**Background**

Firms that build inspection and rescue robots need a ready-made, radio-controlled tracked chassis to carry their cameras, sensors and tools over rubble, wet grass, brush and kerbs. They buy a few at a time from a catalogue, fit their own equipment and service the chassis themselves.

**Goals**

- Carry 50 kg spread over a flat deck.
- Reach 8 km/h on level ground, keep the tracks in contact on rough ground and spare the instruments hard shocks.
- Climb and hold a 25° slope fully laden, turn on the spot and mount an 80 mm kerb at walking pace.
- Drive for 1.5 hours on a charge in mixed use.
- Stop and hold when the stop button is pressed, or when radio signal or power is lost. A dead vehicle must still be towable.

**Constraints**

- At most 1,100 mm long and 620 mm wide. Deck no higher than 340 mm.
- At least 40 mm under the hull at the lowest position it can take while driving.
- At most 80 kg without payload, so that three people can lift it over a barrier.
- 48 V system, to suit customers' chargers, with 2,000 W rated drive power.
- Protection to IP54.
- Customers' sensor heads bolt to four M5 threads on a 70 × 66 mm pattern. They take 24 V at 2 A and RS-485 from an 8-pole M12 socket.
- 200 a year, at a works cost below €7,500 including the battery.
- The maker is a general equipment builder with machining, fabrication, painting and electrical assembly. Its regular suppliers cover castings, forgings, plastics, rubber, springs, gears, extrusions, printed parts, circuit boards and surface treatment.

---

**What the ground asks of the drive**

The chassis comes to 72 kg, so 122 kg laden, or 1,197 N. On 25° each track pulls 1,197 × sin 25° / 2 = 253 N. The sprocket has 13 teeth at 38.1 mm pitch, a pitch radius of 79.6 mm, so that is 20 N m. Rolling adds an estimated 5 N m.

Turning on the spot is harder. With the load even on six wheels a side, on average 190.5 mm from the middle, 440 mm between tracks and friction of 0.6, each side needs 0.6 × 1,197 × 190.5 / 440 = 311 N, or 25 N m before rolling. A longer contact would raise this, so I stay near 1,000 mm overall.

For strength I assume that half the laden weight, 600 N, lands on one wheel.

**Fitting two drives between the tracks**

Two 1,000 W, 48 V motors give the 2,000 W. In line with the sprockets they do not fit. A 620 mm vehicle with 110 mm tracks leaves about 350 mm inside the hull, and two motors with brakes take 2 × (150 + 42) = 384 mm before any gearbox. So each motor lies lengthwise along its wall and drives a bought 10:1 right-angle gearbox. The hull is then 288 mm wide inside and the vehicle 558 mm over the pin heads.

The motor's 3.2 N m gives about 29 N m at the sprocket after losses, against the 25 needed on the slope. Turning needs 30, so it draws on the 60 N m peak. At 300 rpm the track runs 13 × 38.1 × 300 mm a minute, or 8.9 km/h. The gearbox is rated at 70 N m, above the 60 N m peak. The 4 N m spring-applied brake holds 40 N m at the sprocket.

The gearbox should not carry track pull. A 25 mm shaft of 42CrMo4 runs in two 6205 bearings in a turned housing on the side plate. Peak pull is 60 / 0.0796 = 754 N. With some 160 N in the slack run, the two runs load the sprocket with about 1,070 N. The outer bearing carries 1,070 × 60.5 / 31 = 2.1 kN, against a static rating of 7.8 kN. Two keys share the peak torque at 33 MPa on their flanks.

**Tracks that can be mended link by link**

A one-piece rubber belt is quiet, but damage means a whole new belt. Linked tracks let the customer change one link. There are 58 a side, or 23,200 a year, which rules out machining at this cost. I mould them in PA6-GF30 with draft and cored pockets. Each headed steel pin screws into a nut pressed into the link and tightens on its own shoulder, so the hinge stays free.

The barrel ends of the links sit in two laser-cut C45 rings on a turned aluminium drum. The teeth reach R81, past the pitch circle, and the gaps between them have parallel flanks, so that pull draws a link in.

**Keeping twelve wheels on the ground**

Rigid wheels would be lighter, but at 8 km/h every stone would reach the instruments. Torsion bars under the floor give spring but no damping, so each wheel would still need a damper. I choose trailing arms with coil springs on bought 125 × 32 mm dampers, giving 41 mm at the wheel.

The middle springs are 5 N/mm. The end ones are 9.1 N/mm because those wheels also bear track pull. The empty chassis sits about a third into the stroke, which leaves droop for hollows. At full bump the lowest bar under the hull is 95 − 41.5 = 53.5 mm above ground. With the front at full bump and the rear extended, the hull tips forward and that bar, 65 mm ahead of the first wheels, comes down to about 48 mm.

Each arm turns on a 15 mm steel pin. The 600 N acts 70 mm outside the side plate, so the pin sees at most 42 N m, or 127 MPa. A 6 mm plate alone is a poor socket for that, so the pin runs on into a bar that crosses under the floor. The track's front run sweeps past the first pivot. The first arm therefore pivots behind the side plate, and only its wheel end steps outward.

Sixteen wheels, twelve on the road and four carrying the upper run, use one moulded disc in pairs. That makes 6,400 discs a year from one mould. The idler wheels are turned aluminium.

**Taking up slack as the wheels rise**

The idler sits high, with its axis at 204 mm, so that the front run can climb a kerb. When the arms swing up the loop slackens. A fixed screw adjuster would leave that slack in the track. Instead the idler's fork rides on a keyed plunger inside a 20 N/mm spring, free to move 30 mm forward and 5 mm back from the full-droop position. The spring force runs from 10 × 20 = 200 N to 45 × 20 = 900 N. One screw is both the front stop and the means of drawing the idler back to fit the track.

**A light hull with accurate pivots**

At 80 kg, steel plate is out. The hull is a 3 mm bent 5052 tub between 6 mm side plates, welded with 6061 bars. Laser cutting and bending need no tooling at 200 a year. Welding moves things, so the pivot seats are left at 14.5 mm and reamed in line afterwards.

The 4 mm deck rests on three cross members, with its top at 299 mm. The sensor pattern's four threads are near the front, but a heavy load belongs mid-deck. Eight more closed-end M5 threads therefore stand in two rows, each beside a deck screw. On a slope or in a hard stop the tracks pull at most 2 × 754 = 1,508 N, and the load's share is 50 / 122 of that, 618 N. With its centre 250 mm up and held by only four threads, 168 mm apart, it pulls two of them with 618 × 250 / 168 / 2 = 460 N each. I allow 500 N a thread. Over the 26 mm to the deck screw that bends a 50 mm strip of deck to 98 MPa.

Three people lift the empty chassis. With one grip in front and two behind, the one in front would take about half, or 36 kg. So two of them hold a bar across the deck instead, and the pair behind only steadies the chassis. The bar is milled from 40 × 20 mm flat bar, leaves 42 mm for fingers above the tracks, and comes off for driving. Two M5 screws hold it in the rearmost threads, 241 mm behind the centre of gravity; the front grip is 466 mm ahead of it. With the bar's 0.6 kg, the front grip takes 73 × 241 / 707 = 25 kg and each end of the bar 24 kg. Foam under the deck, blind screw holes, shaft seals and glands keep water out.

**Power, stopping and cables**

A 48 V, 30 Ah pack holds 1,440 Wh and lies low in front, to balance the motors. Level driving at full speed takes 2 × 5 × 31.4 = 314 W at the sprockets, about 420 W from the pack.

The driver, contactor, converter, radio and switches are bought; the control board is our own. A stop button on the rear wall alone would be out of reach from the front, so a second stands on the deck's front right corner, 132 mm behind the tip of the nose. The two are in series. One contact of each feeds brakes and contactor, the other enables the driver, so either stops the drives. Lost signal drops the brakes too, and 24 V from outside lifts them for towing. Connectors sit in the rear wall. Lamp leads run along the side walls and out through two glands. No cable crosses a moving joint.

**Order of building and service**

1. Weld, ream, tap and paint the hull.
2. Fit arms, dampers and wheels, then the tensioners.
3. Fit the drives and sprockets.
4. Draw the idlers back and pin the tracks.
5. Fit the nose, electrics, cross members, deck and lifting bar.

The deck and cross members unscrew to reach battery and electronics. The front stop button's contacts unclip as the deck comes up. Road wheels come off outward, each on one screw once the track is open.

**Check against the brief**

- Payload 50 kg: met. All 500 N on one cross member gives 47 MPa, against a yield of about 240; the deck's 98 MPa at a thread compares with about 160.
- Speed: met, 8.9 km/h against 8.
- 25° slope: met on torque, 25 of 29 N m, with rolling drag estimated. The 29 N m is for minutes, not a whole charge.
- Turning on the spot: met on torque for the seconds that a turn takes. Laden, it needs 30 N m, just above the rated 29 but half the 60 N m peak, with ground friction, load spread and rolling drag estimated. How long the motors can keep turning it without a rest is to be tested.
- Holding on 25°: met, 40 against 20 N m a side.
- Ground contact and shocks: open. The end wheels can reach their buffers, so their springing must change as said below, then be tested.
- 80 mm kerb: to be tested.
- 1.5 hours: to be tested.
- Stopping and towing: provided, to be tested.
- Length about 1,020 mm with the idlers fully forward, width 558 mm, deck 299 mm: met, against 1,100, 620 and 340. The sprocket covers have (620 − 558) / 2 = 31 mm a side.
- Clearance: met, about 48 mm with the nose down, against 40.
- Mass: 73 kg estimated with the lifting bar and without the sprocket covers; to be weighed with them.
- 48 V and 2,000 W: met by the ratings of two 1,000 W motors; how long the closed hull sheds their heat is to be tested.
- IP54: to be tested.
- Sensor head pattern and socket: met, four M5 threads at 70 × 66 mm, and 24 V at 2 A with RS-485 on an 8-pole M12.
- Cost: not costed, so €7,500 isn't shown; parts, tooling and hours must be added up before release. Moulded links, one shared wheel disc, sheet hull and bought drives serve it.

Two weak spots stay open. A hard stop or a kerb at speed puts the end wheels on their buffers, where their springs reach about 820 MPa; a laden 25° climb can do the same to the last pair. Stiffer end springs or longer dampers must keep these wheels off their buffers, and the springs' fatigue life has to be worked out with them. The other is a hazard. The sprockets are unguarded, so safe guarding is missed. Fixed covers must keep fingers out where the track runs onto the teeth. How far they reach and how they are held round the moving track have to be worked out, and trials must show that mud still gets out. The model below doesn't have these covers, and they must be in it before release.

design.py (build123d, millimetres) builds the pieces and their assembly, and ends with product, the parts list, where each made piece names the folder of its shop programs. Its other words: bodies: what moves as one, the first standing still; joins: how the copies of a body hold; joints: a tree, each at 0 in the pose drawn; stops: copies that meet at the end of a range; loops: pins that close a linkage; couples: gears, screws, belts and cables; rolls: how it runs on the floor; springs: their two ends; cables: drawn only; order: each copy with the way it comes from, and how far; show: about six seconds of the product at work; along: threaded on before the wire is fixed; carries: the load of its use; yearly: how many are made in a year; spec: the ratings, loads, sizes and flows of such a product; drives: what moves each axis; tools: tool points with their payload. Part 1 of 4:

FILE: design.py
import math

from build123d import *

# x runs to the rear, y to the chassis' right. Sizes across the chassis count from its middle.

# Track
PITCH, LINKS = 38.1, 58
TRACK_Y, TRACK_W = 220, 110
BARREL_R, PIN_D, PIN_HOLE = 7.5, 6, 6.2
PIN_HOLES = (0.08, PITCH - 0.08)  # drawn in by the pins' play, so that a link under pull has the sprocket's pitch
CREST, CREST_R, CREST_FLANK, CREST_FADE = 10, 4, 30, (38, 54, 3)  # the low, round tread on each barrel: from the pin to the ground, radius, flank; from where to where it sinks, and how far
LINK_HALF, LINK_TAPER, KNUCKLE_HALF, KNUCKLE_GAP, LINK_WALL, LINK_SIDE, LINK_FILLET = 44, 2, 20, 0.3, 3, 2.5, 1.5
LINK_CLEAR, POCKET_FROM, POCKET_R, POCKET_CHAMFER = 8.5, 5.4, 2.5, 0.6  # from a pin to the next link's wall, and to its own pocket
PIN_GROOVE = (2.4, 5.4)  # width, and reach from the pin: it cores out the crest, and lets grit out of the hinge
LINK_RIB_W, LINK_RIB_SKEW, LINK_BEAD = 3.6, 2.8, 4.4  # two ribs run from crest to crest, with a round bead on top
LOBE_RISE, LOBE_CORE, LOBE_CORE_AT, LOBE_CORE_R = 4.5, (8, 3.2, 8.5), 7.3, 1.4  # the barrel ends reach inward, between the sprocket's teeth
HORN_H, HORN_L, HORN_W = 16, 16, 13
PIN_HEAD, PIN_HEAD_H, PIN_KEY, PIN_SOCKET = 13, 4, 4, 2.5
NUT_NECK, NUT_POCKET, NUT_TAP = (7, 7), (6.92, 7.2), 6.5  # across flats, length: the nut's hexagon neck is pressed into the link
PIN_SHANK = TRACK_W - NUT_NECK[1] + 0.3  # the nut tightens on the pin's shoulder and leaves the hinge free
PIN_THREAD, PIN_THREAD_L, PIN_RELIEF = 4, 5.4, (3.1, 0.8)
LINK_BEND, GAP_BEND = (-20, 60), (-2, 30)  # how far a link swings outward and inward: on its neighbour, and in a gap of the sprocket
DRAFT = 1
LOW_RUN, TOP_RUN = CREST, 267  # heights of the pins

# Wheels
WHEEL_D, IDLER_D = 92, 112
WHEEL_X = [-320 + 127 * k for k in range(6)]
WHEEL_Z = LOW_RUN + BARREL_R + WHEEL_D / 2
ROLLER_X, ROLLER_Z = (-85, 122), TOP_RUN - BARREL_R - WHEEL_D / 2
IDLER_Z = TOP_RUN - BARREL_R - IDLER_D / 2
RIM_IN, RIM_OUT, RIM_T, WEB_IN, WEB_OUT = 8, 22, 4, 15.5, 19  # from the middle of the pair of discs
HUB_R, LIP_R, SPOKES, SPOKE_W, SPOKE_RIB = 19.5, 13, 6, 9, 2.6
BOSS_CIRCLE, BOSS_D, DISC_PILOT, DISC_HOLE = 22.5, 8, (3, 2.7), (4.1, 3.7)  # the holes taper from the joint face
GATE_ANGLE, GATE_NOTCH = 60, (5, 1)  # the gate lies on the hub's joint face, and a notch there clears the other disc's
SEAT_RIBS, SEAT_RIB_D, SEAT_GRIP = 12, 2, 0.1  # straight ribs in the drafted bore grip the bearing
WHEEL_BEARING = (12, 32, 10, 18.4)  # 6201-2RS, sealed: bore, outside, width, inner ring
IDLER_HOLES, IDLER_HOLE, IDLER_HOLE_R, IDLER_EDGE = 6, (26, 17), 38, 1
IDLER_WAIST, IDLER_BORE, IDLER_SEAT, IDLER_MOUTH = 50, 27, 31.98, 34  # the groove's floor, and the bearings' shoulder, seat and way in
AXLE_D, AXLE_HEX, AXLE_STUD, AXLE_TAP = 11.99, 17, 19, 18
AXLE_SEAT = 2 * WEB_IN - 0.3

# Hull
HULL_Y, SIDE_T, TUB_T, TUB_R = 150, 6, 3, 4
INSIDE_Y = HULL_Y - SIDE_T
HULL_FRONT, HULL_REAR, HULL_LOW = -420, 453, 108
DECK_Z, DECK_T, DECK_R, SKIRT, DECK_FRONT = 299, 4, 5, 21, -418
HULL_TOP = DECK_Z - DECK_T
RAIL_T, RAIL_W, FRONT_RAIL_W, REAR_RAIL_W, RAIL_FRONT = 12, 16, 40, 25, -432
GASKET_T, GASKET_GAP, DECK_SPACER, RAIL_TAP = 3, 2, 8, 7.5  # the screws clamp through spacers, and end in blind holes
RAIL_TOP = HULL_TOP - GASKET_GAP
SIDE_RAIL_X = (RAIL_FRONT + FRONT_RAIL_W, HULL_REAR - REAR_RAIL_W)
DECK_SCREW_X, DECK_SCREW_Y = [-403 + 168 * k for k in range(6)], INSIDE_Y - RAIL_W / 2
DECK_SCREWS = [(x, s * DECK_SCREW_Y) for x in DECK_SCREW_X for s in (-1, 1)] + [(DECK_SCREW_X[0], 0), (DECK_SCREW_X[-1], 0)]
PAYLOAD_HOLES, CABLE_HOLE = [(x, y) for x in (-370, -300) for y in (-33, 33)], (-273, 14)
LOAD_Y = 110
PAYLOAD_HOLES += [(x, s * LOAD_Y) for x in DECK_SCREW_X[1:-1] for s in (-1, 1)]  # for heavy loads, each beside a deck screw
LIFT_X, LIFT_BAR, LIFT_L, LIFT_FOOT, LIFT_SINK = DECK_SCREW_X[-2], 20, 556, (30, 20), (9, 4)  # the removable lifting bar, within the tracks' outline
CLINCH_HOLE, STANDOFF_HOLE = 6.4, 7.1  # drilled, for a closed-end M5 nut and an M4 standoff
CROSS_X, CROSS_BAR = (-151, 17, 185), 16
CROSS_L = 2 * (INSIDE_Y - RAIL_W) - 0.6  # it drops in between the welded, coated rails, and its screws draw them up
CROSS_Z = HULL_TOP - CROSS_BAR / 2
PROW = [(RAIL_FRONT, HULL_TOP), (-466, 272), (-417, 120), (-405, HULL_LOW)]
TOW_EYE = (-444, 252, 20)

# Suspension
ARM_L, ARM_DROOP, ARM_T, ARM_R, ARM_END_R, ARM_EYE = 80, 40, 20, 13, 11, 60
ARM_POCKET = (19, 50, 10, 3)  # from, to, width, depth
ARM_Y = HULL_Y + 3  # behind it lie a thrust washer and a bush's flange
PIVOT_D, PIVOT_STUD, PIVOT_HEAD, PIVOT_HEAD_H, PIVOT_FLATS, PIVOT_LOBE = 14.97, 18, 22, 4, 19, 14
PIVOT_SEAT, PIVOT_SEAT_L = 15, 20  # the journal runs on through the side plate and so far into the bar, where its shoulder is drawn home
PIVOT_PILOT = 14.5  # what plates and bars have of that seat until they are welded
PIVOT_L = ARM_Y + ARM_T + 1.3 - INSIDE_Y + PIVOT_SEAT_L
BUSH, THRUST_WASHER = (15, 17, 9, 23), (15.1, 21, 2)  # bore, seat, length, flange; bore, outside, thickness
PIVOT_BAR, FRONT_BAR_H = 20, 30
FLOOR_LOW = WHEEL_Z + ARM_L * math.sin(math.radians(ARM_DROOP)) + PIVOT_BAR / 2
FLOOR_Z = FLOOR_LOW + TUB_T
# The track's front run sweeps past the first pivot, so the first arm turns under the floor, behind the side plate
FRONT_ARM_Y, FRONT_ARM_STEP, FRONT_ARM_FILLET = INSIDE_Y - ARM_T - 3.5, 47, 5
FRONT_ARM_T, FRONT_BAR_Y, FRONT_HEAD_Y = ARM_Y + ARM_T - FRONT_ARM_Y, FRONT_ARM_Y - 3, HULL_Y + 0.3
FRONT_DROOP = math.degrees(math.asin((FLOOR_LOW - FRONT_BAR_H / 2 - WHEEL_Z) / ARM_L))
ARM_NOTCH = [(-349, HULL_LOW), (-342, 122), (-298, 122), (-289, HULL_LOW)]  # in the side plate, for the first arm's thick end
SHOCK_L, SHOCK_STROKE, SHOCK_LEAN, SHOCK_BODY, SHOCK_EYE_W, SHOCK_SEAT = 125, 32, 7, 60, 9.8, 99
# The shocks are drawn at full length. The empty chassis sinks a third into their stroke, so that its wheels can drop into a hollow
REAR_LEAN = 4  # the last shock stands straighter, clear of the sprocket's teeth
SHOCK_Y = ARM_Y + ARM_T + 5
SHOULDER_D, SHOULDER_L, SHOULDER_SEAT = 6, 16, 6  # the screws' shoulders reach into arm and post, and take the bending
POST_HEX, POST_FOOT, POST_D, POST_L = 22, 8, 14, ARM_Y + ARM_T - HULL_Y
POST_SPIGOT, POST_TAP = SIDE_T - 0.5, 11.5  # it sits in a reamed hole of the side plate, and an M8 screw draws its foot down
COLLAR_D, COLLAR_H, COLLAR_THREAD = 26, 6, 18
SHOCK_SPRING = {"wire": 2.8, "outer": 26, "active_coils": 10, "free_length": 88, "fitted_length": 83}  # 5 N/mm
END_SPRING = {**SHOCK_SPRING, "wire": 3.4, "outer": 28, "active_coils": 10, "free_length": 98}  # 9.1 N/mm: the end wheels bear the track's pull too

# Sprocket
SPROCKET_X, SPROCKET_Z, TEETH, SPROCKET_TURN = 407, 187.5, 13, 6
PITCH_R = PITCH / 2 / math.sin(math.pi / TEETH)
RING_IN, RING_T, RING_BORE, RING_TIP, RING_SCREW_R, TOOTH_R = 46, 6, 98, 81, 57, 4
RING_OUT = RING_IN + RING_T
DRUM_D, DRUM_FLANGE, DRUM_FLANGE_T, CUP_D, CUP_FLOOR, CUP_STEP, DRUM_ROOM = 99, 126, 10, 92, 26, 74, 88
CAP_D, CAP_T = 36, 4
KEY_SCREW_AT, KEY_SCREW_L = 4, 35  # a set screw in the drum's waist bears on each key

# Drive, along the sprocket's axis from the side plate's outer face
OUTPUT_BEARING = (25, 52, 15, 33.6)  # 6205-2RS, sealed
BEARING_AT = (2, 33)
HOUSING_D, HOUSING_L, HOUSING_FLANGE, HOUSING_FLANGE_T, HOUSING_SPIGOT, HOUSING_BOLT_R = 66, 58, 104, 14, 62, 43
HOUSING_BOLTS = [(HOUSING_BOLT_R * math.cos(math.radians(a)), HOUSING_BOLT_R * math.sin(math.radians(a))) for a in (45, 135, 225, 315)]
COUNTERBORE = (14, 8.5)  # for an M8 head
SEAL, O_RING, O_GROOVE = (30, 47, 7), (66, 2), (2.8, 1.5)
CIRCLIP_GROOVE = (55, 2.15)  # DIN 472
SHAFT_D, SHAFT_SHOULDER, SHAFT_TAIL_D, SHAFT_TAIL = 25, 31, 19.98, -56
BEARING_SEAT, HUB_SEAT = 25.01, 24.99  # k6 and h6, ground
HUB_AT, HUB_BACK = TRACK_Y - HULL_Y, 10  # the track's middle, and how far the drum's hub reaches in from it
SHAFT_END = HUB_AT + CUP_FLOOR - 0.5
SLEEVE_AT = BEARING_AT[1] + OUTPUT_BEARING[2]
HUB_KEY, GEAR_KEY = (8, 7, 32, 4, 77), (6, 6, 32, 3.5, -34)  # DIN 6885: width, height, length, depth in the shaft, middle; the hub has two
GEARBOX, GEARBOX_DEEP, GEARBOX_NECK, MOTOR_IN, RATIO = 76, 92, 66, 52, 10
MOTOR, MOTOR_L, MOTOR_BOLT_R, MOTOR_FLANGE_T = 80, 150, 45, 10
MOTOR_X, MOTOR_Y = SPROCKET_X - GEARBOX_NECK, INSIDE_Y - MOTOR_IN
SPREADER, SPREADER_X, GAP_PAD_T = (88, 50, 10), 250, 2.5  # each motor lies on the side plate through a bar and a soft pad, and sheds its heat there
BRAKE_D, BRAKE_L, BRAKE_BOLT_R, BRAKE_PLATES = 87, 42.3, 36, (6, 12, 17)
BRAKE_BOLTS = [(BRAKE_BOLT_R * math.cos(math.radians(a)), BRAKE_BOLT_R * math.sin(math.radians(a))) for a in (60, 180, 300)]
ENCODER_PLATE_T, READER_SCREWS = 4, [(33.4, -14), (33.4, 14)]
ENCODER_AT = MOTOR_L + BRAKE_L + ENCODER_PLATE_T

# Tensioner
FORK_IN, FORK_T, FORK_L, FORK_NOSE, FORK_H, FORK_WINDOW = 23, 4, 75, 15, 50, (22, 65, 13)
FORK_BLOCK_T, FORK_SCREW = 18, 17
FORK_WEB, FORK_BOSS, FORK_OPENING = 5, 27, 20  # the coil runs into the fork, over a boss, and bears on a web close behind the idler
BLOCK_X, BLOCK_T, BLOCK_H, BLOCK_Y, BLOCK_SCREW, BLOCK_BOSS = -165, 12, 62, 252, 20, 8
BLOCK_FOOT, BLOCK_SCREW_X = (45, 26, 46), (-156, -129)  # at the hull: length, height, and where its gusset ends
BRACKET_T, BRACKET_NOSE, BRACKET_LIP = 5, 18, 1
# The idler floats on its spring and keeps the track taut: it runs forward as the wheels rise, and gives way as they drop or a stone passes.
# The adjusting screw's head is its front stop; screwed in, it draws the idler back for fitting the track
TAKE_UP, RECOIL, PRELOAD, ADJUSTER_L, ADJUSTER_HEAD = 30, 5, 40, 110, (12, 5.5)
TUBE_D, TUBE_SPIGOT = 26, 22
TUBE_SCREW_L, TUBE_SCREW_HOLE, TUBE_SCREW_DEEP = 25, 6.2, 4  # an M6 set screw stands in a hole in the spigot, so that the adjusting screw can't draw the tube out of its block
TUBE_SCREW_AT = BLOCK_BOSS + BLOCK_T / 2  # from the tube's shoulder; the bracket plate covers it and keeps it in
GUIDE_BUSH, GUIDE_BUSH_AT, WIPER = (16, 18, 20), (3, 70), (16, 22, 3)  # bore, outside, length; from the tube's mouth
FEATHER_KEY, FEATHER_AT, FEATHER_R, TUBE_KEY = (6, 6, 25), 57, 5.6, (6, 6, 16, 3.5)  # they keep the idler upright: plunger in tube, tube in block
PLUNGER_D, PLUNGER_L, PLUNGER_SPIGOT, PLUNGER_SPIGOT_L = 15.96, 141, 14, 3
PLUNGER_FLANGE, PLUNGER_FLANGE_T = 26.5, 5  # carries the fork's moment and is the recoil stop
FORK_DOWEL_R = 10  # two dowels set the fork square to the plunger's keyway
SPRING_D, SPRING_REAR, SLEEVE_D = 40, -192, 36
DOWEL_D, DOWEL_L, DOWEL_SEAT, DOWEL_DEEP, DOWEL_HOLE = 3, 8, 2.98, 5, 3.1
HOOK_DOWEL_L = 14  # it pins the guard rod in its spacer, and takes its torque into the bracket
SPACER_D, SPACER_T, SPACER_FLATS, HOOK_D, HOOK_DROP, HOOK_R = 32, 9.5, (6, 16), 6, 10.5, 9
HOOK_L, HOOK_TURNS = 127, ((125, 22), (47, 34))  # its bar; then each bend, and the straight after it

# Nose
NOSE_T, NOSE_R, GLACIS, NOSE_BEND_X, NOSE_TIP_X, NOSE_Y = 2, 2, 31, -434, -497, 133
NOSE_TOP = HULL_TOP + NOSE_T
PROW_LEAN, PROW_VEE, PROW_L = 17.5, 8, 146
RECESS_Y, RECESS_BACK, SLOT_Y, SLOT_X = 43, -438, 63, -447
NOSE_SCREWS = [(-426, y) for y in (-92, 0, 92)]
NOSE_FLOOR_Z, NOSE_FLOOR_Y, NOSE_FOOT, NOSE_FOOT_Y = 142, 126, 23, 116  # its screws lie in the lanes beside the battery
HANDLE_L, HANDLE_W, HANDLE_H, HANDLE_SCREW = 124, 13, 12, 50
HANDLE_Z = RAIL_TOP - RAIL_T / 2
LAMP_L, LAMP_W, LAMP_H, LAMP_AT = 58, 20, 6, (73, 48)  # on its facet: out from the crease, and down it
GLAND_AT = (126, 246)  # their caps face into the hull

# Rear wall and electrics
ANTENNA_Y, ANTENNA_Z, ANTENNA_OUT, ANTENNA_L = 123, 262, 19, 180
STOP_Z, SWITCH_Z, SWITCH_SCREW, CHARGE_AT = 246, 176, 28, (-70, 256)
FRONT_STOP = (-365, 112)  # on the deck; its contacts reach down between battery and side rail
PORTS, PORT_HOLE = {"payload": (56, 254), "release": (88, 246)}, 16.2
GRAB_D, GRAB_R, GRAB_Y, GRAB_Z, GRAB_OUT = 12, 27, (30, 134), 211, 41  # two handles to steady it by, within the tracks' outline
BATTERY, BATTERY_X, PAD_T, TRAY_T, TRAY_Y, TRAY_LIP = (320, 200, 120), -225, 5, 2, 126, 22
STRAP_X, STRAP_W, STRAP_SCREW_Y = (-317, -190), 30, 116
BATTERY_Z = FLOOR_Z + TRAY_T + PAD_T
DRIVER, DRIVER_X, DRIVER_BASE = (130, 190, 50), 45, 5
DRIVER_SCREWS = [(x, y) for x in (-27, 47) for y in (-89, 89)]
CARRIER_X, CARRIER_Y, CARRIER_T, CARRIER_STANDOFF = (125, 395), 48, 5, 10
CARRIER_Z = FLOOR_LOW + CARRIER_STANDOFF + CARRIER_T
CARRIER_SCREWS = [(x, y) for x in (230, 388) for y in (-41, 41)]
BOARD, BOARD_X, BOARD_LIFT = (96, 84, 1.6), 175, 10
BOARD_SCREWS = [(x, y) for x in (-43, 43) for y in (-37, 37)]
BOARD_PLUGS = {"supply": (39, 23), "stop": (39, 8), "coil": (39, -7), "receiver": (39, -21), "left brake": (-9, -35), "right brake": (-9, 35),
               "left lamp": (-41, -22), "right lamp": (-41, 22), "bus": (-41, 0), "payload": (19, 35), "release": (12, -34), "front stop": (-27, 36)}
# On the carrier: middle, and its screws from there
RECEIVER_AT, RECEIVER_SCREWS = (245, 0), [(0, -28), (0, 28)]
CONVERTER_AT, CONVERTER_SCREWS = (293, 0), [(0, -38), (0, 38)]
CONTACTOR_AT, CONTACTOR_SCREWS = (355, -20), [(-24, 0), (24, 0)]
FUSE_AT, FUSE_SCREWS = (355, 24), [(-24, 0), (24, 0)]

UP = (Align.CENTER, Align.CENTER, Align.MIN)
DOWN = (Align.CENTER, Align.CENTER, Align.MAX)
SIDES = {"left": -1, "right": 1}


def tan(degrees):
    return math.tan(math.radians(degrees))


def polar(r, degrees):
    return r * math.cos(math.radians(degrees)), r * math.sin(math.radians(degrees))


def shifted(at, points):
    return [(at[0] + x, at[1] + y) for x, y in points]


def arm_swing(pivot, top_eye, droop, length):
    """How far an arm has turned up when its shock has this length."""
    dx, dz = top_eye[0] - pivot[0], top_eye[1] - pivot[1]
    reach = math.hypot(dx, dz)
    return droop + math.degrees(math.atan2(dz, dx) - math.acos((reach**2 + ARM_EYE**2 - length**2) / (2 * reach * ARM_EYE)))


# The suspension's stations, from the front
DROOPS, LEANS = [FRONT_DROOP] + [ARM_DROOP] * (len(WHEEL_X) - 1), [SHOCK_LEAN] * (len(WHEEL_X) - 1) + [REAR_LEAN]
PIVOTS, LOW_EYES = ([shifted((x, WHEEL_Z), [polar(r, 180 - droop)])[0] for x, droop in zip(WHEEL_X, DROOPS)] for r in (ARM_L, ARM_L - ARM_EYE))
TOP_EYES = [shifted(eye, [polar(SHOCK_L, 90 - lean)])[0] for eye, lean in zip(LOW_EYES, LEANS)]
BUMPS = [arm_swing(*station, SHOCK_L - SHOCK_STROKE) for station in zip(PIVOTS, TOP_EYES, DROOPS)]
LEVEL = [0] * len(WHEEL_X)

# The track's path. From a pin in the middle of the ground run, the links are laid both ways to the back of the sprocket,
# and the idler stands where the loop closes.
TOOTH, REAR_LINKS = 360 / TEETH, 15
SPROCKET_ANGLE = 90 - SPROCKET_TURN - 3 * TOOTH  # of the gap in which the two halves meet
RUN_R = WHEEL_D / 2 + BARREL_R


def aim(pin, x, z, r, wrapped=False):
    """The heading of a link that lies against a wheel. On a wrapped wheel the links form an even polygon."""
    d = math.dist(pin, (x, z))
    even = math.acos(min(1, (d**2 + 0.75 * PITCH**2 - r**2) / (2 * d * PITCH))) if wrapped else 0
    return math.atan2(z - pin[1], x - pin[0]) + max(even, math.asin(min(1, r / d)))


def wrap(start, wheels, count):
    """Pins of count links, from the ground run clockwise round the wheels."""
    pins, heading, k = [start], math.pi, 0
    for _ in range(count):
        turns = [(aim(pins[-1], *wheel) - heading + math.pi) % math.tau - math.pi for wheel in wheels[k:k + 3]]
        k, heading = k + turns.index(max(turns)), heading + max(turns)
        pins += shifted(pins[-1], [polar(PITCH, math.degrees(heading))])
    return pins


def root(f, a, b):
    """Where f is zero, by the secant from two guesses."""
    fa, fb = f(a), f(b)
    while abs(fb) > 1e-7:
        a, b, fa = b, b - fb * (b - a) / (fb - fa), fb
        fb = f(b)
    return b


def track_path(turn=0, swings=LEVEL):
    """The pins, clockwise from the sprocket's lowest, and the idler's x, once the sprocket has turned forward and the arms have swung up."""
    teeth, phase = divmod(turn, TOOTH)
    road = [(*shifted(pivot, [polar(ARM_L, swing - droop)])[0], RUN_R) for pivot, droop, swing in zip(PIVOTS, DROOPS, swings)]
    rollers, sprocket = [(x, ROLLER_Z, RUN_R) for x in ROLLER_X], (SPROCKET_X, SPROCKET_Z, PITCH / 2 / tan(TOOTH / 2), True)
    ground = min(z for _, z, _ in road) - RUN_R

    def rear(x):
        return [(-a, b) for a, b in wrap((-x, ground), [(-w[0], *w[1:]) for w in (*road[3:], sprocket)], REAR_LINKS)]

    def front(x):
        return wrap((middle, ground), [*road[2::-1], (x, IDLER_Z, IDLER_D / 2 + BARREL_R, True), *rollers, sprocket], LINKS - REAR_LINKS)

    def off_gap(pins):
        return math.degrees(math.atan2(pins[-1][1] - SPROCKET_Z, pins[-1][0] - SPROCKET_X)) - SPROCKET_ANGLE - phase

    middle = root(lambda x: off_gap(rear(x)), 0, PITCH)
    idler_x = root(lambda x: off_gap(front(x)), -410, -420)
    pins, first = rear(middle)[:0:-1] + front(idler_x)[:-1], 2 - round(teeth)
    return pins[first:] + pins[:first], idler_x


def headings(pins):
    return [math.degrees(math.atan2(b[1] - a[1], b[0] - a[0])) for a, b in zip(pins, pins[1:] + pins[:1])]


PINS, IDLER_X = track_path()
HEADINGS = headings(PINS)
FORK_REAR, BOSS_X = IDLER_X + FORK_L, BLOCK_X - BLOCK_BOSS
SPRING_FRONT = FORK_REAR - FORK_BLOCK_T + FORK_WEB
TUBE_L = round(BOSS_X - FORK_REAR - PLUNGER_FLANGE_T - RECOIL)
IDLER_BACK = BOSS_X - TUBE_L - FORK_REAR - PLUNGER_FLANGE_T  # until the plunger's flange meets the tube
SPRING_L = round(SPRING_REAR - SPRING_FRONT, 2)
TRACK_SPRING = {"wire": 6, "outer": SPRING_D, "active_coils": 17, "free_length": round(SPRING_L + PRELOAD), "fitted_length": SPRING_L}  # 20 N/mm; 410 N as the empty chassis rides


# ---------------------------------------------------------------- shared features
def turned(*points):
    """Revolves a half section of (radius, z) about Z."""
    with BuildSketch(Plane.XZ, mode=Mode.PRIVATE) as section:
        Polygon(*points, align=None)
    return Solid.revolve(section.sketch.face(), 360, Axis.Z)


def rod(d, start, way, length):
    return Solid.make_cylinder(d / 2, length, Plane(start, z_dir=way))


def drilled(d, start, way, depth, thread=0, thread_depth=0):
    """A blind hole with the drill's point, and the thread in its mouth."""
    mouth = [(thread / 2, 0), (thread / 2, thread_depth), (d / 2, thread_depth)] if thread else [(d / 2, 0)]
    return Plane(start, z_dir=way) * turned((0, 0), *mouth, (d / 2, depth), (0, depth + d / 2 / tan(59)))


COARSE = {3: 0.5, 4: 0.7, 5: 0.8, 6: 1, 8: 1.25, 10: 1.5}


def tap_drill(m):
    return round(m - COARSE[m] + 0.01, 1)


def tapped(m, start, way, depth):
    return drilled(tap_drill(m), start, way, depth + 3 * COARSE[m], m, depth)


def countersunk(m, start, way, depth):
    """Clearance hole and 90 degree seat for an ISO 10642 head."""
    seat, hole = 1.12 * m + 0.1, (m + 0.5) / 2
    return Plane(start, z_dir=way) * turned((0, 0), (seat, 0), (hole, seat - hole), (hole, depth), (0, depth))


def folded(points, thickness, radius, side=1):
    """Section of a bent sheet: points run along one face, and the metal lies to their left (side 1) or right."""
    corners = [Vector(*p) for p in points]
    ways = [(b - a).normalized() for a, b in zip(corners, corners[1:])]
    normals = [Vector(-w.Y, w.X) * side for w in ways]
    other = [p + (a + b) * (thickness / (1 + a.dot(b))) for p, a, b in zip(corners, normals[:1] + normals, normals + normals[-1:])]
    with BuildSketch(mode=Mode.PRIVATE) as section:
        with BuildLine():
            Polyline(*corners, *other[::-1], close=True)
        make_face()
        for k in range(1, len(corners) - 1):
            outer, inner = (corners[k], other[k]) if ways[k].dot(normals[k - 1]) > 0 else (other[k], corners[k])
            fillet(section.vertices().sort_by_distance(inner)[0], radius)
            fillet(section.vertices().sort_by_distance(outer)[0], radius + thickness)
    return section.sketch


def drafted(outline, z, height, radius=0):
    """A mould's prism on a polygon, narrowing away from z."""
    wires = []
    for level, inset in ((z, 0), (z + height, abs(height) * tan(DRAFT))):
        with BuildSketch(Plane.XY.offset(level), mode=Mode.PRIVATE) as section:
            Polygon(*outline, align=None)
            if inset:
                offset(amount=-inset, kind=Kind.INTERSECTION)
            if radius:
                fillet(section.vertices(), radius)
        wires.append(section.sketch.face().outer_wire())
    return Solid.make_loft(wires, ruled=True)


def cored(outline, height, radius):
    """A mould's core on a polygon, with round corners, narrowing upward from z = 0."""
    area = sum(a[0] * b[1] - b[0] * a[1] for a, b in zip(outline, outline[1:] + outline[:1]))
    with BuildPart(mode=Mode.PRIVATE) as core:
        with BuildSketch():
            Polygon(*(outline if area > 0 else outline[::-1]), align=None)
        extrude(amount=height, taper=DRAFT)
        fillet([edge for edge in core.edges() if abs(edge.tangent_at().Z) > 0.5], radius)
    return core.part


def oblong(x0, x1, y0, y1):
    return [(x0, min(y0, y1)), (x1, min(y0, y1)), (x1, max(y0, y1)), (x0, max(y0, y1))]


# ---------------------------------------------------------------- track
LINK_REACH = BARREL_R + 2 * LINK_FILLET


def rib_y(x):
    return KNUCKLE_HALF + LINK_RIB_SKEW * (1 - 2 * x / PITCH)


def crest_section():
    """The ridge on a barrel; its flanks start inside it."""
    x, z = shifted((0, CREST_R - CREST), [polar(CREST_R, -CREST_FLANK)])[0]
    foot = shifted((x, z), [polar(CREST_R, 90 - CREST_FLANK)])[0]
    with BuildSketch(mode=Mode.PRIVATE) as section:
        with BuildLine():
            ThreePointArc((x, z), (0, -CREST), (-x, z))
            Polyline((x, z), foot, (-foot[0], foot[1]), (-x, z))
        make_face()
    return section.sketch


def link_blank():
    """A link without its cored hollows. It runs along X from pin to pin; Z points into the loop."""
    finger, edge, far, (fade_from, fade_to, sink) = KNUCKLE_HALF + KNUCKLE_GAP, TRACK_W / 2, PITCH - LINK_CLEAR, CREST_FADE
    reach, lobe_at = LINK_REACH, LINK_HALF - LINK_TAPER / 2  # the side walls draw in, to pass the next link's lobes
    half = [(PITCH + reach, KNUCKLE_HALF), (far, KNUCKLE_HALF), (far, LINK_HALF - LINK_TAPER), (-reach, LINK_HALF), (-reach, finger), (LINK_CLEAR, finger)]

    def between_halves(outline, radius=0):
        return drafted(outline, 0, 2 * BARREL_R, radius).fuse(drafted(outline, 0, -2 * BARREL_R, radius))

    with BuildPart() as link:
        with BuildSketch(Plane.XZ):
            with Locations((PITCH / 2, 0)):
                SlotCenterToCenter(PITCH, 2 * BARREL_R)
        extrude(amount=edge, both=True)
        with BuildSketch(Plane.XZ):
            with Locations((0, 0), (PITCH, 0)):
                add(crest_section())
        extrude(amount=fade_from, both=True)
        for s in (-1, 1):
            start, end = Vector(0, s * rib_y(0), -BARREL_R), Vector(PITCH, s * rib_y(PITCH), -BARREL_R)
            add(rod(LINK_BEAD, start, end - start, (end - start).length))
        add(between_halves(half + [(x, -y) for x, y in half[::-1]], LINK_FILLET), mode=Mode.INTERSECT)
        for s in (-1, 1):
            with BuildSketch(Plane.XZ):  # barrel end and drive lobe
                Circle(BARREL_R)
                with BuildLine():
                    lean = LOBE_RISE * tan(DRAFT)
                    Polyline((lean - BARREL_R, LOBE_RISE), (-BARREL_R, 0), (BARREL_R, 0), (BARREL_R - lean, LOBE_RISE))
                    ThreePointArc((BARREL_R - lean, LOBE_RISE), (0, LOBE_RISE + BARREL_R - 2 * lean), (lean - BARREL_R, LOBE_RISE))
                make_face()
            barrel_end = extrude(amount=-s * edge, mode=Mode.PRIVATE)
            add(barrel_end & between_halves(oblong(-reach, reach, s * lobe_at, s * edge)))
            with BuildSketch():  # fillet at its root
                with BuildLine():
                    wall = lobe_at - 0.2
                    corner = RadiusArc((BARREL_R, s * (wall + LINK_FILLET)), (BARREL_R + LINK_FILLET, s * wall), -s * LINK_FILLET)
                    Polyline(corner @ 1, (BARREL_R + LINK_FILLET, s * (wall - 1)), (BARREL_R - 1, s * (wall - 1)), (BARREL_R - 1, s * (wall + LINK_FILLET)), corner @ 0)
                make_face()
            ring = revolve(axis=Axis.Y, mode=Mode.PRIVATE)
            add(ring & Solid.make_box(BARREL_R, TRACK_W, 2 * BARREL_R, Plane((CREST_R, -edge, -BARREL_R))))
            with BuildSketch(Plane.XZ.offset(-s * fade_from)):  # the crest runs out into the barrel end
                add(crest_section())
            extrude(amount=math.hypot(fade_to - fade_from, sink), dir=(0, s * (fade_to - fade_from), sink))
        with BuildSketch(Plane.XY.offset(BARREL_R)):  # guide horn
            with Locations((PITCH / 2, 0)):
                RectangleRounded(HORN_L, HORN_W, POCKET_R)
        with BuildSketch(Plane.XY.offset(BARREL_R + HORN_H)):
            with Locations((PITCH / 2, 0)):
                RectangleRounded(HORN_L / 2, HORN_W - 4, POCKET_R)
        loft()
    return link.part


def link_pockets():
    """What the ground side's half of the mould cores out: a cell between the ribs, one beside each, and the horn."""
    near, far, side = LINK_CLEAR + LINK_WALL, PITCH - LINK_CLEAR - LINK_WALL, LINK_HALF - LINK_SIDE
    middle = [(x, rib_y(x) - LINK_RIB_W / 2) for x in (PITCH - POCKET_FROM, near)]
    outer = [(x, rib_y(x) + LINK_RIB_W / 2) for x in (POCKET_FROM, far)] + [(x, side - LINK_TAPER * (x + LINK_REACH) / (PITCH - LINK_CLEAR + LINK_REACH)) for x in (far, POCKET_FROM)]
    with BuildPart() as cores:
        for cell in (middle + [(x, -y) for x, y in middle[::-1]], outer, [(x, -y) for x, y in outer[::-1]]):
            add(Pos(0, 0, -CREST) * cored(cell, CREST + BARREL_R - LINK_WALL, POCKET_R))
        chamfer(cores.edges().group_by(Axis.Z)[-1], POCKET_CHAMFER)
        with BuildSketch(Plane.XY.offset(BARREL_R - LINK_WALL)):
            with Locations((PITCH / 2, 0)):
                RectangleRounded(HORN_L - 5, HORN_W - 5.5, LINK_FILLET)
        with BuildSketch(Plane.XY.offset(BARREL_R + HORN_H - LINK_WALL)):
            with Locations((PITCH / 2, 0)):
                RectangleRounded(HORN_L / 2 - 4, HORN_W - 9, LINK_FILLET)
        loft()
    return cores.part


def lobe_core(s, beyond=0):
    length, width, depth = LOBE_CORE
    mouth = Plane((0, s * (TRACK_W / 2 + beyond), LOBE_CORE_AT), x_dir=(1, 0, 0), z_dir=(0, -s, 0))
    x, y = length / 2 + beyond * tan(DRAFT), width / 2 + beyond * tan(DRAFT)
    return mouth * cored(oblong(-x, x, -y, y), depth + beyond, LOBE_CORE_R)


def nut_core(s, beyond=0):
    with BuildPart(mode=Mode.PRIVATE) as core:
        with BuildSketch(Plane((PIN_HOLES[0], s * (TRACK_W / 2 + beyond), 0), x_dir=(1, 0, 0), z_dir=(0, -s, 0))):
            RegularPolygon(NUT_POCKET[0] / 2, 6, major_radius=False)
        extrude(amount=NUT_POCKET[1] + beyond)
    return core.part


def pin_cores(y, length):
    """The two holes and their grooves, from y on."""
    width, reach = PIN_GROOVE
    with BuildPart(mode=Mode.PRIVATE) as cores:
        with BuildSketch(Plane.XZ.offset(-y)):
            with Locations(*[(x, 0) for x in PIN_HOLES]):
                Circle(PIN_HOLE / 2)
                SlotCenterPoint((0, (width / 2 - reach) / 2), (0, width / 2 - reach), width)
        extrude(amount=-length)
    return cores.part


def make_track_link():
    with BuildPart() as link:
        add(link_blank())
        add(link_pockets(), mode=Mode.SUBTRACT)
        add(pin_cores(-TRACK_W, 2 * TRACK_W), mode=Mode.SUBTRACT)
        add([core(s) for core in (lobe_core, nut_core) for s in (-1, 1)], mode=Mode.SUBTRACT)
    return link.part


PIN_DOME = [(PIN_HEAD / 2, 0), (PIN_HEAD / 2, 1), (3, PIN_HEAD_H)]
PIN_L = PIN_SHANK + PIN_THREAD_L
PIN_TIP = [(0, -PIN_L), (PIN_THREAD / 2, -PIN_L), (PIN_THREAD / 2, -PIN_SHANK - PIN_RELIEF[1]), (PIN_RELIEF[0] / 2, -PIN_SHANK - PIN_RELIEF[1]), (PIN_RELIEF[0] / 2, -PIN_SHANK), (PIN_D / 2, -PIN_SHANK)]


def domed(*below):
    """A round head on z = 0, over the half section of what lies under it."""
    with BuildSketch(Plane.XZ, mode=Mode.PRIVATE) as section:
        with BuildLine():
            Polyline(PIN_DOME[2], (0, PIN_HEAD_H), *below, *PIN_DOME[:2])
            RadiusArc(PIN_DOME[1], PIN_DOME[2], -PIN_HEAD / 2)
        make_face()
    return section.sketch


def make_track_pin():
    with BuildPart() as pin:
        revolve(domed(*PIN_TIP, (PIN_D / 2, 0)), Axis.Z)
        with BuildSketch(Plane.XY.offset(PIN_HEAD_H)):
            RegularPolygon(PIN_KEY / 2, 6, major_radius=False)
        extrude(amount=-PIN_SOCKET, mode=Mode.SUBTRACT)
    return pin.part


def make_track_nut():
    """A cap nut with the pin's head, so that both edges of the track look alike."""
    flats, length = NUT_NECK
    with BuildPart() as nut:
        revolve(domed((0, 0)), Axis.Z)
        with BuildSketch():
            RegularPolygon(flats / 2, 6, major_radius=False)
        extrude(amount=-length)
        add(tapped(PIN_THREAD, (0, 0, -length), (0, 0, 1), NUT_TAP), mode=Mode.SUBTRACT)
    return nut.part


# ---------------------------------------------------------------- wheels
def disc_windows():
    """The six windows through a disc's web, drafted toward its outer face."""
    with BuildPart() as windows:
        with BuildSketch(Plane.XY.offset(WEB_IN)) as panes:
            Circle(WHEEL_D / 2 - RIM_T - 1.5)
            Circle(HUB_R + 2, mode=Mode.SUBTRACT)
            with PolarLocations(WHEEL_D / 4, SPOKES, start_angle=30):
                Rectangle(WHEEL_D / 2, SPOKE_W, mode=Mode.SUBTRACT)
            fillet(panes.vertices(), 4)
        for pane in panes.sketch.faces():
            extrude(pane, amount=WEB_OUT - WEB_IN, dir=(0, 0, 1), taper=-2 * DRAFT)
    return windows.part


def disc_face():
    """Half section of a disc's tread and outer face, from the parting line to the bearing's lip."""
    r = WHEEL_D / 2
    return [(r, RIM_IN), (r - 0.2, RIM_OUT - 0.8), (r - 1, RIM_OUT), (r - RIM_T + 0.4, RIM_OUT), (r - RIM_T, WEB_OUT), (LIP_R + 0.3, WEB_OUT), (LIP_R, WEB_IN)]


def make_wheel_disc():
    """Half a wheel: two stand back to back at z = 0 and shut their bearings in."""
    r, seat, seat_in = WHEEL_D / 2, WHEEL_BEARING[1] / 2, WEB_IN - WHEEL_BEARING[2]
    with BuildPart() as disc:
        add(turned(*disc_face(), (seat + 0.15, WEB_IN), (seat + 0.4, 0), (HUB_R - 0.3, 0), (HUB_R, WEB_IN), (r - RIM_T + 0.3, WEB_IN), (r - RIM_T + 0.6, RIM_IN)))
        with Locations((0, 0, seat_in)):
            with PolarLocations(seat - SEAT_GRIP + SEAT_RIB_D / 2, SEAT_RIBS, start_angle=15):
                Cylinder(SEAT_RIB_D / 2, WEB_IN - seat_in, align=UP)
                Cone(SEAT_RIB_D / 2 - 0.5, SEAT_RIB_D / 2, 1.5, align=DOWN)
        with BuildSketch(Plane.YZ.offset(BOSS_CIRCLE), mode=Mode.PRIVATE) as rib:
            Polygon((-SPOKE_RIB / 2 + 0.15, RIM_IN + 1), (SPOKE_RIB / 2 - 0.15, RIM_IN + 1), (SPOKE_RIB / 2, WEB_IN), (-SPOKE_RIB / 2, WEB_IN), align=None)
        with PolarLocations(0, SPOKES, start_angle=30):
            add(Solid.extrude(rib.sketch.face(), (r - RIM_T / 2 - BOSS_CIRCLE, 0, 0)))
        with PolarLocations(BOSS_CIRCLE, SPOKES, start_angle=30):
            Cone(BOSS_D / 2 - 0.15, BOSS_D / 2 + 0.15, WEB_IN, align=UP)
        add(disc_windows(), mode=Mode.SUBTRACT)
        with PolarLocations(BOSS_CIRCLE, 3, start_angle=30):
            Cone(DISC_HOLE[0] / 2, DISC_HOLE[1] / 2, WEB_OUT, align=UP, mode=Mode.SUBTRACT)
        with PolarLocations(BOSS_CIRCLE, 3, start_angle=90):
            Cone(DISC_PILOT[0] / 2, DISC_PILOT[1] / 2, WEB_IN, align=UP, mode=Mode.SUBTRACT)
        add(Rotation(0, 0, -GATE_ANGLE) * drafted(oblong(seat - 1, HUB_R + 1, -GATE_NOTCH[0] / 2, GATE_NOTCH[0] / 2), 0, GATE_NOTCH[1]), mode=Mode.SUBTRACT)
    return disc.part


IDLER_SHOULDER = WEB_IN - WHEEL_BEARING[2]
IDLER_TREAD = [(IDLER_D / 2 - IDLER_EDGE, RIM_OUT), (IDLER_D / 2, RIM_OUT - IDLER_EDGE), (IDLER_D / 2, RIM_IN), (IDLER_WAIST / 2, RIM_IN)]
IDLER_HUB = [(IDLER_BORE / 2, IDLER_SHOULDER), (IDLER_SEAT / 2, IDLER_SHOULDER), (IDLER_SEAT / 2, WEB_IN), (IDLER_MOUTH / 2, WEB_IN + 2), (IDLER_MOUTH / 2, RIM_OUT - IDLER_EDGE), (IDLER_MOUTH / 2 + IDLER_EDGE, RIM_OUT)]


def make_idler_wheel():
    """Two heavy webs on one hub; the guide horns pass between them."""
    half = IDLER_HUB + IDLER_TREAD
    with BuildPart() as idler:
        add(turned(*half, *[(r, -z) for r, z in half[::-1]]))
        with BuildSketch():
            with PolarLocations(IDLER_HOLE_R, IDLER_HOLES):
                SlotOverall(*IDLER_HOLE, rotation=90)
        extrude(amount=RIM_OUT, both=True, mode=Mode.SUBTRACT)
    return idler.part


def tube_section(bore, d, length, edge=0.3):
    return [(bore / 2, 0), (d / 2 - edge, 0), (d / 2, edge), (d / 2, length - edge), (d / 2 - edge, length), (bore / 2, length)]


BEARING_SPACER = tube_section(12.2, 16, 2 * (WEB_IN - WHEEL_BEARING[2]))
IDLER_SPACER = tube_section(12.2, AXLE_HEX, FORK_IN - WEB_IN)


def make_bearing_spacer():
    with BuildPart() as spacer:
        add(turned(*BEARING_SPACER))
    return spacer.part


def make_idler_spacer():
    with BuildPart() as spacer:
        add(turned(*IDLER_SPACER))
    return spacer.part


def stud_section(m, length):
    """A threaded stud that points down from z = 0, with its chamfer and relief."""
    p = COARSE[m]
    return [(0, -length), (m / 2 - 0.7 * p, -length), (m / 2, 0.7 * p - length), (m / 2, -2 * p), (m / 2 - 0.7 * p, -2 * p), (m / 2 - 0.7 * p, 0)]


def axle_section(reach):
    """From its seat at z = 0 the axle reaches to the inner bearing. The hexagon is the bar's own."""
    end, corner = reach + AXLE_SEAT, AXLE_HEX / 2 / math.cos(math.pi / 6) + 0.2
    return [*stud_section(10, AXLE_STUD), (AXLE_HEX / 2, 0), (corner, 1), (corner, reach - 6), (AXLE_HEX / 2 - 0.2, reach - 5), (AXLE_HEX / 2 - 0.2, reach),
            (AXLE_D / 2, reach), (AXLE_D / 2, end - 0.6), (AXLE_D / 2 - 0.4, end), (0, end)]


WHEEL_REACH, ROLLER_REACH = TRACK_Y - WEB_IN - ARM_Y - ARM_T, TRACK_Y - WEB_IN - HULL_Y


def make_axle(reach):
    with BuildPart() as axle:
        with BuildSketch(Plane.XY.offset(-AXLE_STUD)):
            RegularPolygon(AXLE_HEX / 2, 6, major_radius=False)
        extrude(amount=AXLE_STUD + reach + AXLE_SEAT)
        add(turned(*axle_section(reach)), mode=Mode.INTERSECT)
        add(tapped(8, (0, 0, reach + AXLE_SEAT), (0, 0, -1), AXLE_TAP), mode=Mode.SUBTRACT)
    return axle.part


def make_wheel_axle():
    return make_axle(WHEEL_REACH)


def make_roller_axle():
    return make_axle(ROLLER_REACH)


IDLER_AXLE_L, IDLER_TAP = 2 * FORK_IN - 0.3, 15
IDLER_AXLE = [(0, 0), (AXLE_HEX / 2 - 0.3, 0), (AXLE_HEX / 2, 0.3), (AXLE_HEX / 2, FORK_IN - WEB_IN), (AXLE_D / 2, FORK_IN - WEB_IN), (AXLE_D / 2, IDLER_AXLE_L - 0.6), (AXLE_D / 2 - 0.4, IDLER_AXLE_L), (0, IDLER_AXLE_L)]


def make_idler_axle():
    with BuildPart() as axle:
        add(turned(*IDLER_AXLE))
        add([tapped(8, (0, 0, 0), (0, 0, 1), IDLER_TAP), tapped(8, (0, 0, IDLER_AXLE_L), (0, 0, -1), IDLER_TAP)], mode=Mode.SUBTRACT)
    return axle.part


# ---------------------------------------------------------------- suspension
def arm_outline():
    lean = math.degrees(math.acos((ARM_R - ARM_END_R) / ARM_L))
    (x0, y0), (x1, y1) = polar(ARM_R, lean), polar(ARM_END_R, lean)
    with BuildSketch(mode=Mode.PRIVATE) as outline:
        with BuildLine():
            ThreePointArc((x0, y0), (-ARM_R, 0), (x0, -y0))
            Line((x0, -y0), (ARM_L + x1, -y1))
            ThreePointArc((ARM_L + x1, -y1), (ARM_L + ARM_END_R, 0), (ARM_L + x1, y1))
            Line((ARM_L + x1, y1), (x0, y0))
        make_face()
    return outline.sketch


def make_swing_arm():
    with BuildPart() as arm:
        extrude(arm_outline(), amount=ARM_T)
        for x, d in ((0, BUSH[1]), (ARM_EYE, 5), (ARM_L, 10)):  # bushes, shock's screw, axle
            with Locations((x, 0)):
                Hole(d / 2)
        add(rod(SHOULDER_D, (ARM_EYE, 0, ARM_T), (0, 0, -1), SHOULDER_SEAT), mode=Mode.SUBTRACT)
        chamfer(arm.edges().filter_by(GeomType.CIRCLE).filter_by(lambda e: abs(e.radius - BUSH[1] / 2) < 0.01), 0.4)
        with BuildSketch(Plane.XY.offset(ARM_T)):
            with Locations(((ARM_POCKET[0] + ARM_POCKET[1]) / 2, 0)):
                SlotOverall(ARM_POCKET[1] - ARM_POCKET[0], ARM_POCKET[2])
        extrude(amount=-ARM_POCKET[3], mode=Mode.SUBTRACT)
    return arm.part


EYE_TAP, STUD_TAP = 17, 22


def make_front_arm():
    """Thin at the pivot; only its wheel's end reaches out under the track, where the wheel shields it."""
    with BuildPart() as arm:
        extrude(arm_outline(), amount=FRONT_ARM_T)
        with BuildSketch(Plane.XZ) as step:
            Polygon(*oblong(-2 * ARM_R, FRONT_ARM_STEP, ARM_T, FRONT_ARM_T + 1), align=None)
            fillet(step.vertices().sort_by_distance((FRONT_ARM_STEP, ARM_T))[0], FRONT_ARM_FILLET)
        extrude(amount=2 * ARM_R, both=True, mode=Mode.SUBTRACT)
        Hole(BUSH[1] / 2)
        chamfer(arm.edges().filter_by(GeomType.CIRCLE).filter_by(lambda e: abs(e.radius - BUSH[1] / 2) < 0.01), 0.4)
        add([tapped(m, (x, 0, FRONT_ARM_T), (0, 0, -1), depth) for m, x, depth in ((5, ARM_EYE, EYE_TAP), (10, ARM_L, STUD_TAP))], mode=Mode.SUBTRACT)
        add(rod(SHOULDER_D, (ARM_EYE, 0, FRONT_ARM_T), (0, 0, -1), SHOULDER_SEAT), mode=Mode.SUBTRACT)
    return arm.part


PIVOT_PIN = [*stud_section(10, PIVOT_STUD), (PIVOT_D / 2 - 0.4, 0), (PIVOT_D / 2, 0.7), (PIVOT_D / 2, PIVOT_L), (PIVOT_HEAD / 2, PIVOT_L),
             (PIVOT_HEAD / 2, PIVOT_L + PIVOT_HEAD_H - 0.6), (PIVOT_HEAD / 2 - 0.6, PIVOT_L + PIVOT_HEAD_H), (0, PIVOT_L + PIVOT_HEAD_H)]


def make_pivot_pin():
    with BuildPart() as pin:
        add(turned(*PIVOT_PIN))
        with Locations(*[(0, s * (PIVOT_FLATS / 2 + 2), PIVOT_L + 1) for s in (-1, 1)]):  # spanner flats
            Box(PIVOT_HEAD, 4, PIVOT_HEAD_H, align=UP, mode=Mode.SUBTRACT)
    return pin.part


BAR_TAP, FRONT_SEAT_L = 22, FRONT_BAR_Y - FRONT_HEAD_Y + PIVOT_L


def make_tie_bar(width, height, half, m, seat=0):
    """A bar along Y, tapped at both ends behind a pivot pin's seat."""
    with BuildPart() as bar:
        Box(width, 2 * half, height)
        for s in (-1, 1):
            add(tapped(m, (0, s * (half - seat), 0), (0, -s, 0), BAR_TAP), mode=Mode.SUBTRACT)
            if seat:
                add(rod(PIVOT_SEAT, (0, s * half, 0), (0, -s, 0), seat), mode=Mode.SUBTRACT)
    return bar.part


def make_pivot_bar():
    return make_tie_bar(PIVOT_BAR, PIVOT_BAR, INSIDE_Y, 10, PIVOT_SEAT_L)


def make_front_bar():
    return make_tie_bar(PIVOT_BAR, FRONT_BAR_H, FRONT_BAR_Y, 10, FRONT_SEAT_L)


def make_cross_member():
    return make_tie_bar(CROSS_BAR, CROSS_BAR, CROSS_L / 2, 6)


POST_CORNER = POST_HEX / 2 / math.cos(math.pi / 6) + 0.2
POST = [(0, -POST_SPIGOT), (POST_D / 2 - 0.5, -POST_SPIGOT), (POST_D / 2 - 0.015, 0.5 - POST_SPIGOT), (POST_D / 2 - 0.015, 0), (POST_CORNER, 0), (POST_CORNER, POST_FOOT - 1), (POST_HEX / 2, POST_FOOT),
        (POST_D / 2 + 1.5, POST_FOOT), (POST_D / 2, POST_FOOT + 1.5), (POST_D / 2, POST_L - 0.4), (POST_D / 2 - 0.4, POST_L), (0, POST_L)]


def make_shock_post():
    """Its foot, the bar's own hexagon, lies on the side plate at z = 0."""
    with BuildPart() as post:
        with BuildSketch(Plane.XY.offset(-POST_SPIGOT)):
            RegularPolygon(POST_HEX / 2, 6, major_radius=False)
        extrude(amount=POST_SPIGOT + POST_L)
        add(turned(*POST), mode=Mode.INTERSECT)
        Hole(5 / 2)  # M5 for the shock's screw
        add([rod(SHOULDER_D, (0, 0, POST_L), (0, 0, -1), SHOULDER_SEAT), drilled(tap_drill(8), (0, 0, -POST_SPIGOT), (0, 0, 1), POST_TAP + 2, 8, POST_TAP)], mode=Mode.SUBTRACT)
    return post.part


COLLAR = tube_section(COLLAR_THREAD, COLLAR_D, COLLAR_H, 0.5)


def make_preload_collar():
    with BuildPart() as collar:
        add(turned(*COLLAR))
        add(rod(3, (0, 0, COLLAR_H / 2), (1, 0, 0), COLLAR_D), mode=Mode.SUBTRACT)  # M3, locks the setting
    return collar.part


def make_coil(spring):
    with BuildPart() as coil:
        Cylinder(spring["outer"] / 2, spring["fitted_length"], align=UP)
        Hole(spring["outer"] / 2 - spring["wire"])
    return coil.part

def make_shock_spring():
    return make_coil(SHOCK_SPRING)


def make_end_spring():
    return make_coil(END_SPRING)


def make_track_spring():
    return make_coil(TRACK_SPRING)


def make_shock_body():
    """Oil damper: Z runs from the upper eye to the lower."""
    r = COLLAR_THREAD / 2
    with BuildPart() as body:
        add(turned((0, 5), (4.5, 5), (4.5, 9), (r - 1, 9), (r, 10), (r, SHOCK_BODY), (3.03, SHOCK_BODY), (3.03, SHOCK_BODY - 3), (7, SHOCK_BODY - 3), (7, 14), (0, 14)))
        with Locations(Location((0, 0, 0), (90, 0, 0))):
            Cylinder(7, SHOCK_EYE_W)
            Cylinder(3.03, SHOCK_EYE_W + 1, mode=Mode.SUBTRACT)
    return body.part


def make_shock_rod():
    """Piston, rod, bump buffer, spring seat and lower eye."""
    piston, buffer = SHOCK_BODY - 3, SHOCK_BODY + SHOCK_STROKE
    with BuildPart() as rod_:
        add(turned((0, piston - 6), (6.96, piston - 6), (6.96, piston), (3, piston), (3, buffer), (6, buffer), (7, SHOCK_SEAT - 2), (10, SHOCK_SEAT - 2), (10, SHOCK_SEAT),
                   (COLLAR_D / 2, SHOCK_SEAT), (COLLAR_D / 2, SHOCK_SEAT + 2), (4.5, SHOCK_SEAT + 6), (4.5, SHOCK_L - 5), (0, SHOCK_L - 5)))
        with Locations(Location((0, 0, SHOCK_L), (90, 0, 0))):
            Cylinder(7, SHOCK_EYE_W)
            Cylinder(3.03, SHOCK_EYE_W + 1, mode=Mode.SUBTRACT)
    return rod_.part


# ---------------------------------------------------------------- tensioner
def taper_plate(nose, length, height, drop=0):
    """Outline with a round nose about the origin, widening to a square end at x = length."""
    corners = [(length, drop + s * height / 2) for s in (1, -1)]
    touch = [polar(nose, math.degrees(math.atan2(y, x) + s * math.acos(nose / math.hypot(x, y)))) for s, (x, y) in zip((1, -1), corners)]
    with BuildSketch(mode=Mode.PRIVATE) as outline:
        with BuildLine():
            Polyline(touch[0], *corners, touch[1])
            ThreePointArc(touch[1], (-nose, 0), touch[0])
        make_face()
        fillet(outline.vertices().group_by(Axis.X)[-1], 2)
    return outline.sketch


FORK_RECESS = FORK_BLOCK_T - FORK_WEB
FORK_SCREWS = [(FORK_L - FORK_RECESS / 2, s * FORK_SCREW) for s in (-1, 1)]


def make_fork_plate():
    with BuildPart() as plate:
        with BuildSketch():
            add(taper_plate(FORK_NOSE, FORK_L, FORK_H))
            Circle(8.5 / 2, mode=Mode.SUBTRACT)
            with BuildSketch(mode=Mode.PRIVATE) as window:
                Polygon((FORK_WINDOW[0], 0), *[(FORK_WINDOW[1], s * FORK_WINDOW[2]) for s in (-1, 1)], align=None)
                fillet(window.vertices(), 2.5)
            add(window.sketch, mode=Mode.SUBTRACT)
        extrude(amount=FORK_T)
        add([countersunk(4, (x, y, FORK_T), (0, 0, -1), FORK_T) for x, y in FORK_SCREWS], mode=Mode.SUBTRACT)
    return plate.part


FORK_BLOCK_H, FORK_ROOM, FORK_TAP, FORK_NOTCH = 44, SPRING_D + 1, FORK_IN - FORK_OPENING / 2, 8


def make_fork_block():
    """The plunger stands on its boss, and the spring on its web; four posts beside the coil take the plates' screws."""
    with BuildPart() as block:
        Box(FORK_BLOCK_H, 2 * FORK_IN, FORK_BLOCK_T, align=DOWN)
        with BuildSketch():
            Circle(FORK_ROOM / 2)
            Rectangle(FORK_BLOCK_H, FORK_OPENING)
            Rectangle(FORK_OPENING, 2 * FORK_IN)
            Circle(FORK_BOSS / 2, mode=Mode.SUBTRACT)
        extrude(amount=-FORK_RECESS, mode=Mode.SUBTRACT)
        with Locations(*[(0, s * FORK_IN) for s in (-1, 1)]):  # open behind the plates' windows
            Box(FORK_OPENING, 2 * FORK_NOTCH, FORK_BLOCK_T, align=DOWN, mode=Mode.SUBTRACT)
        Cylinder(PLUNGER_SPIGOT / 2 + 0.05, PLUNGER_SPIGOT_L + 0.5, align=DOWN, mode=Mode.SUBTRACT)
        add(countersunk(10, (0, 0, -FORK_BLOCK_T), (0, 0, 1), FORK_BLOCK_T), mode=Mode.SUBTRACT)
        add([drilled(DOWEL_HOLE, (0, s * FORK_DOWEL_R, 0), (0, 0, -1), DOWEL_DEEP) for s in (-1, 1)], mode=Mode.SUBTRACT)
        add([rod(4, (x, s * FORK_IN, -FORK_RECESS / 2), (0, -s, 0), FORK_TAP) for _, x in FORK_SCREWS for s in (-1, 1)], mode=Mode.SUBTRACT)
    return block.part


def keyway(width, floor, start, end):
    """A round-ended slot along Z, open toward +X; start and end are the middles of its ends."""
    with BuildPart(mode=Mode.PRIVATE) as slot:
        with BuildSketch(Plane.YZ.offset(floor)):
            with Locations((0, (start + end) / 2)):
                SlotCenterToCenter(end - start, width, rotation=90)
        extrude(amount=2 * width)
    return slot.part


def key_ends(key, middle):
    return middle - (key[2] - key[0]) / 2, middle + (key[2] - key[0]) / 2


PLUNGER_TAP, PLUNGER_BORE_L = 19, 102  # M10 for the fork; behind it, room for the adjusting screw's tip
PLUNGER = [(0, -PLUNGER_SPIGOT_L), (PLUNGER_SPIGOT / 2 - 0.4, -PLUNGER_SPIGOT_L), (PLUNGER_SPIGOT / 2, 0.4 - PLUNGER_SPIGOT_L), (PLUNGER_SPIGOT / 2, 0), (PLUNGER_FLANGE / 2, 0),
           (PLUNGER_FLANGE / 2, PLUNGER_FLANGE_T - 0.5), (PLUNGER_FLANGE / 2 - 0.5, PLUNGER_FLANGE_T), (PLUNGER_D / 2, PLUNGER_FLANGE_T), (PLUNGER_D / 2, PLUNGER_L - 2), (PLUNGER_D / 2 - 0.7, PLUNGER_L), (0, PLUNGER_L)]
PLUNGER_KEYWAY = (FEATHER_KEY[0] + 0.05, FEATHER_R - 0.1, PLUNGER_FLANGE_T + key_ends(FEATHER_KEY, FEATHER_AT)[0] - 1, PLUNGER_L)  # stays behind the wiper


def make_plunger():
    with BuildPart() as plunger:
        add(turned(*PLUNGER))
        Hole(8 / 2)  # M8 for the adjusting screw
        add(drilled(tap_drill(10), (0, 0, -PLUNGER_SPIGOT_L), (0, 0, 1), PLUNGER_BORE_L, 10, PLUNGER_TAP), mode=Mode.SUBTRACT)
        add(keyway(*PLUNGER_KEYWAY), mode=Mode.SUBTRACT)
        add([rod(DOWEL_SEAT, (s * FORK_DOWEL_R, 0, 0), (0, 0, 1), PLUNGER_FLANGE_T) for s in (-1, 1)], mode=Mode.SUBTRACT)
    return plunger.part


TUBE_END = TUBE_L + BLOCK_BOSS + BLOCK_T  # its spigot is pressed through the block, and takes the idler's moment
TUBE = [(0, 0), (TUBE_D / 2 - 0.3, 0), (TUBE_D / 2, 0.3), (TUBE_D / 2, TUBE_L - 0.5), (TUBE_D / 2 - 0.5, TUBE_L),
        (TUBE_SPIGOT / 2 + 0.02, TUBE_L), (TUBE_SPIGOT / 2 + 0.02, TUBE_END - 1), (TUBE_SPIGOT / 2 - 0.4, TUBE_END), (0, TUBE_END)]
TUBE_BORES = [(WIPER[1], WIPER[2]), (GUIDE_BUSH[1], GUIDE_BUSH_AT[1] + GUIDE_BUSH[2]), (16.5, PLUNGER_L - PLUNGER_FLANGE_T + 2), (8.5, TUBE_END)]  # diameter and depth from the mouth
TUBE_KEY_AT, TUBE_KEY_R = (TUBE_L + TUBE_END) / 2, TUBE_SPIGOT / 2 - TUBE_KEY[3]
TUBE_SCREW_R = TUBE_SPIGOT / 2 - TUBE_SCREW_DEEP - (TUBE_SCREW_HOLE / 2 - 0.4 * 6) / tan(59)  # the set screw's tip seats in the drill's point
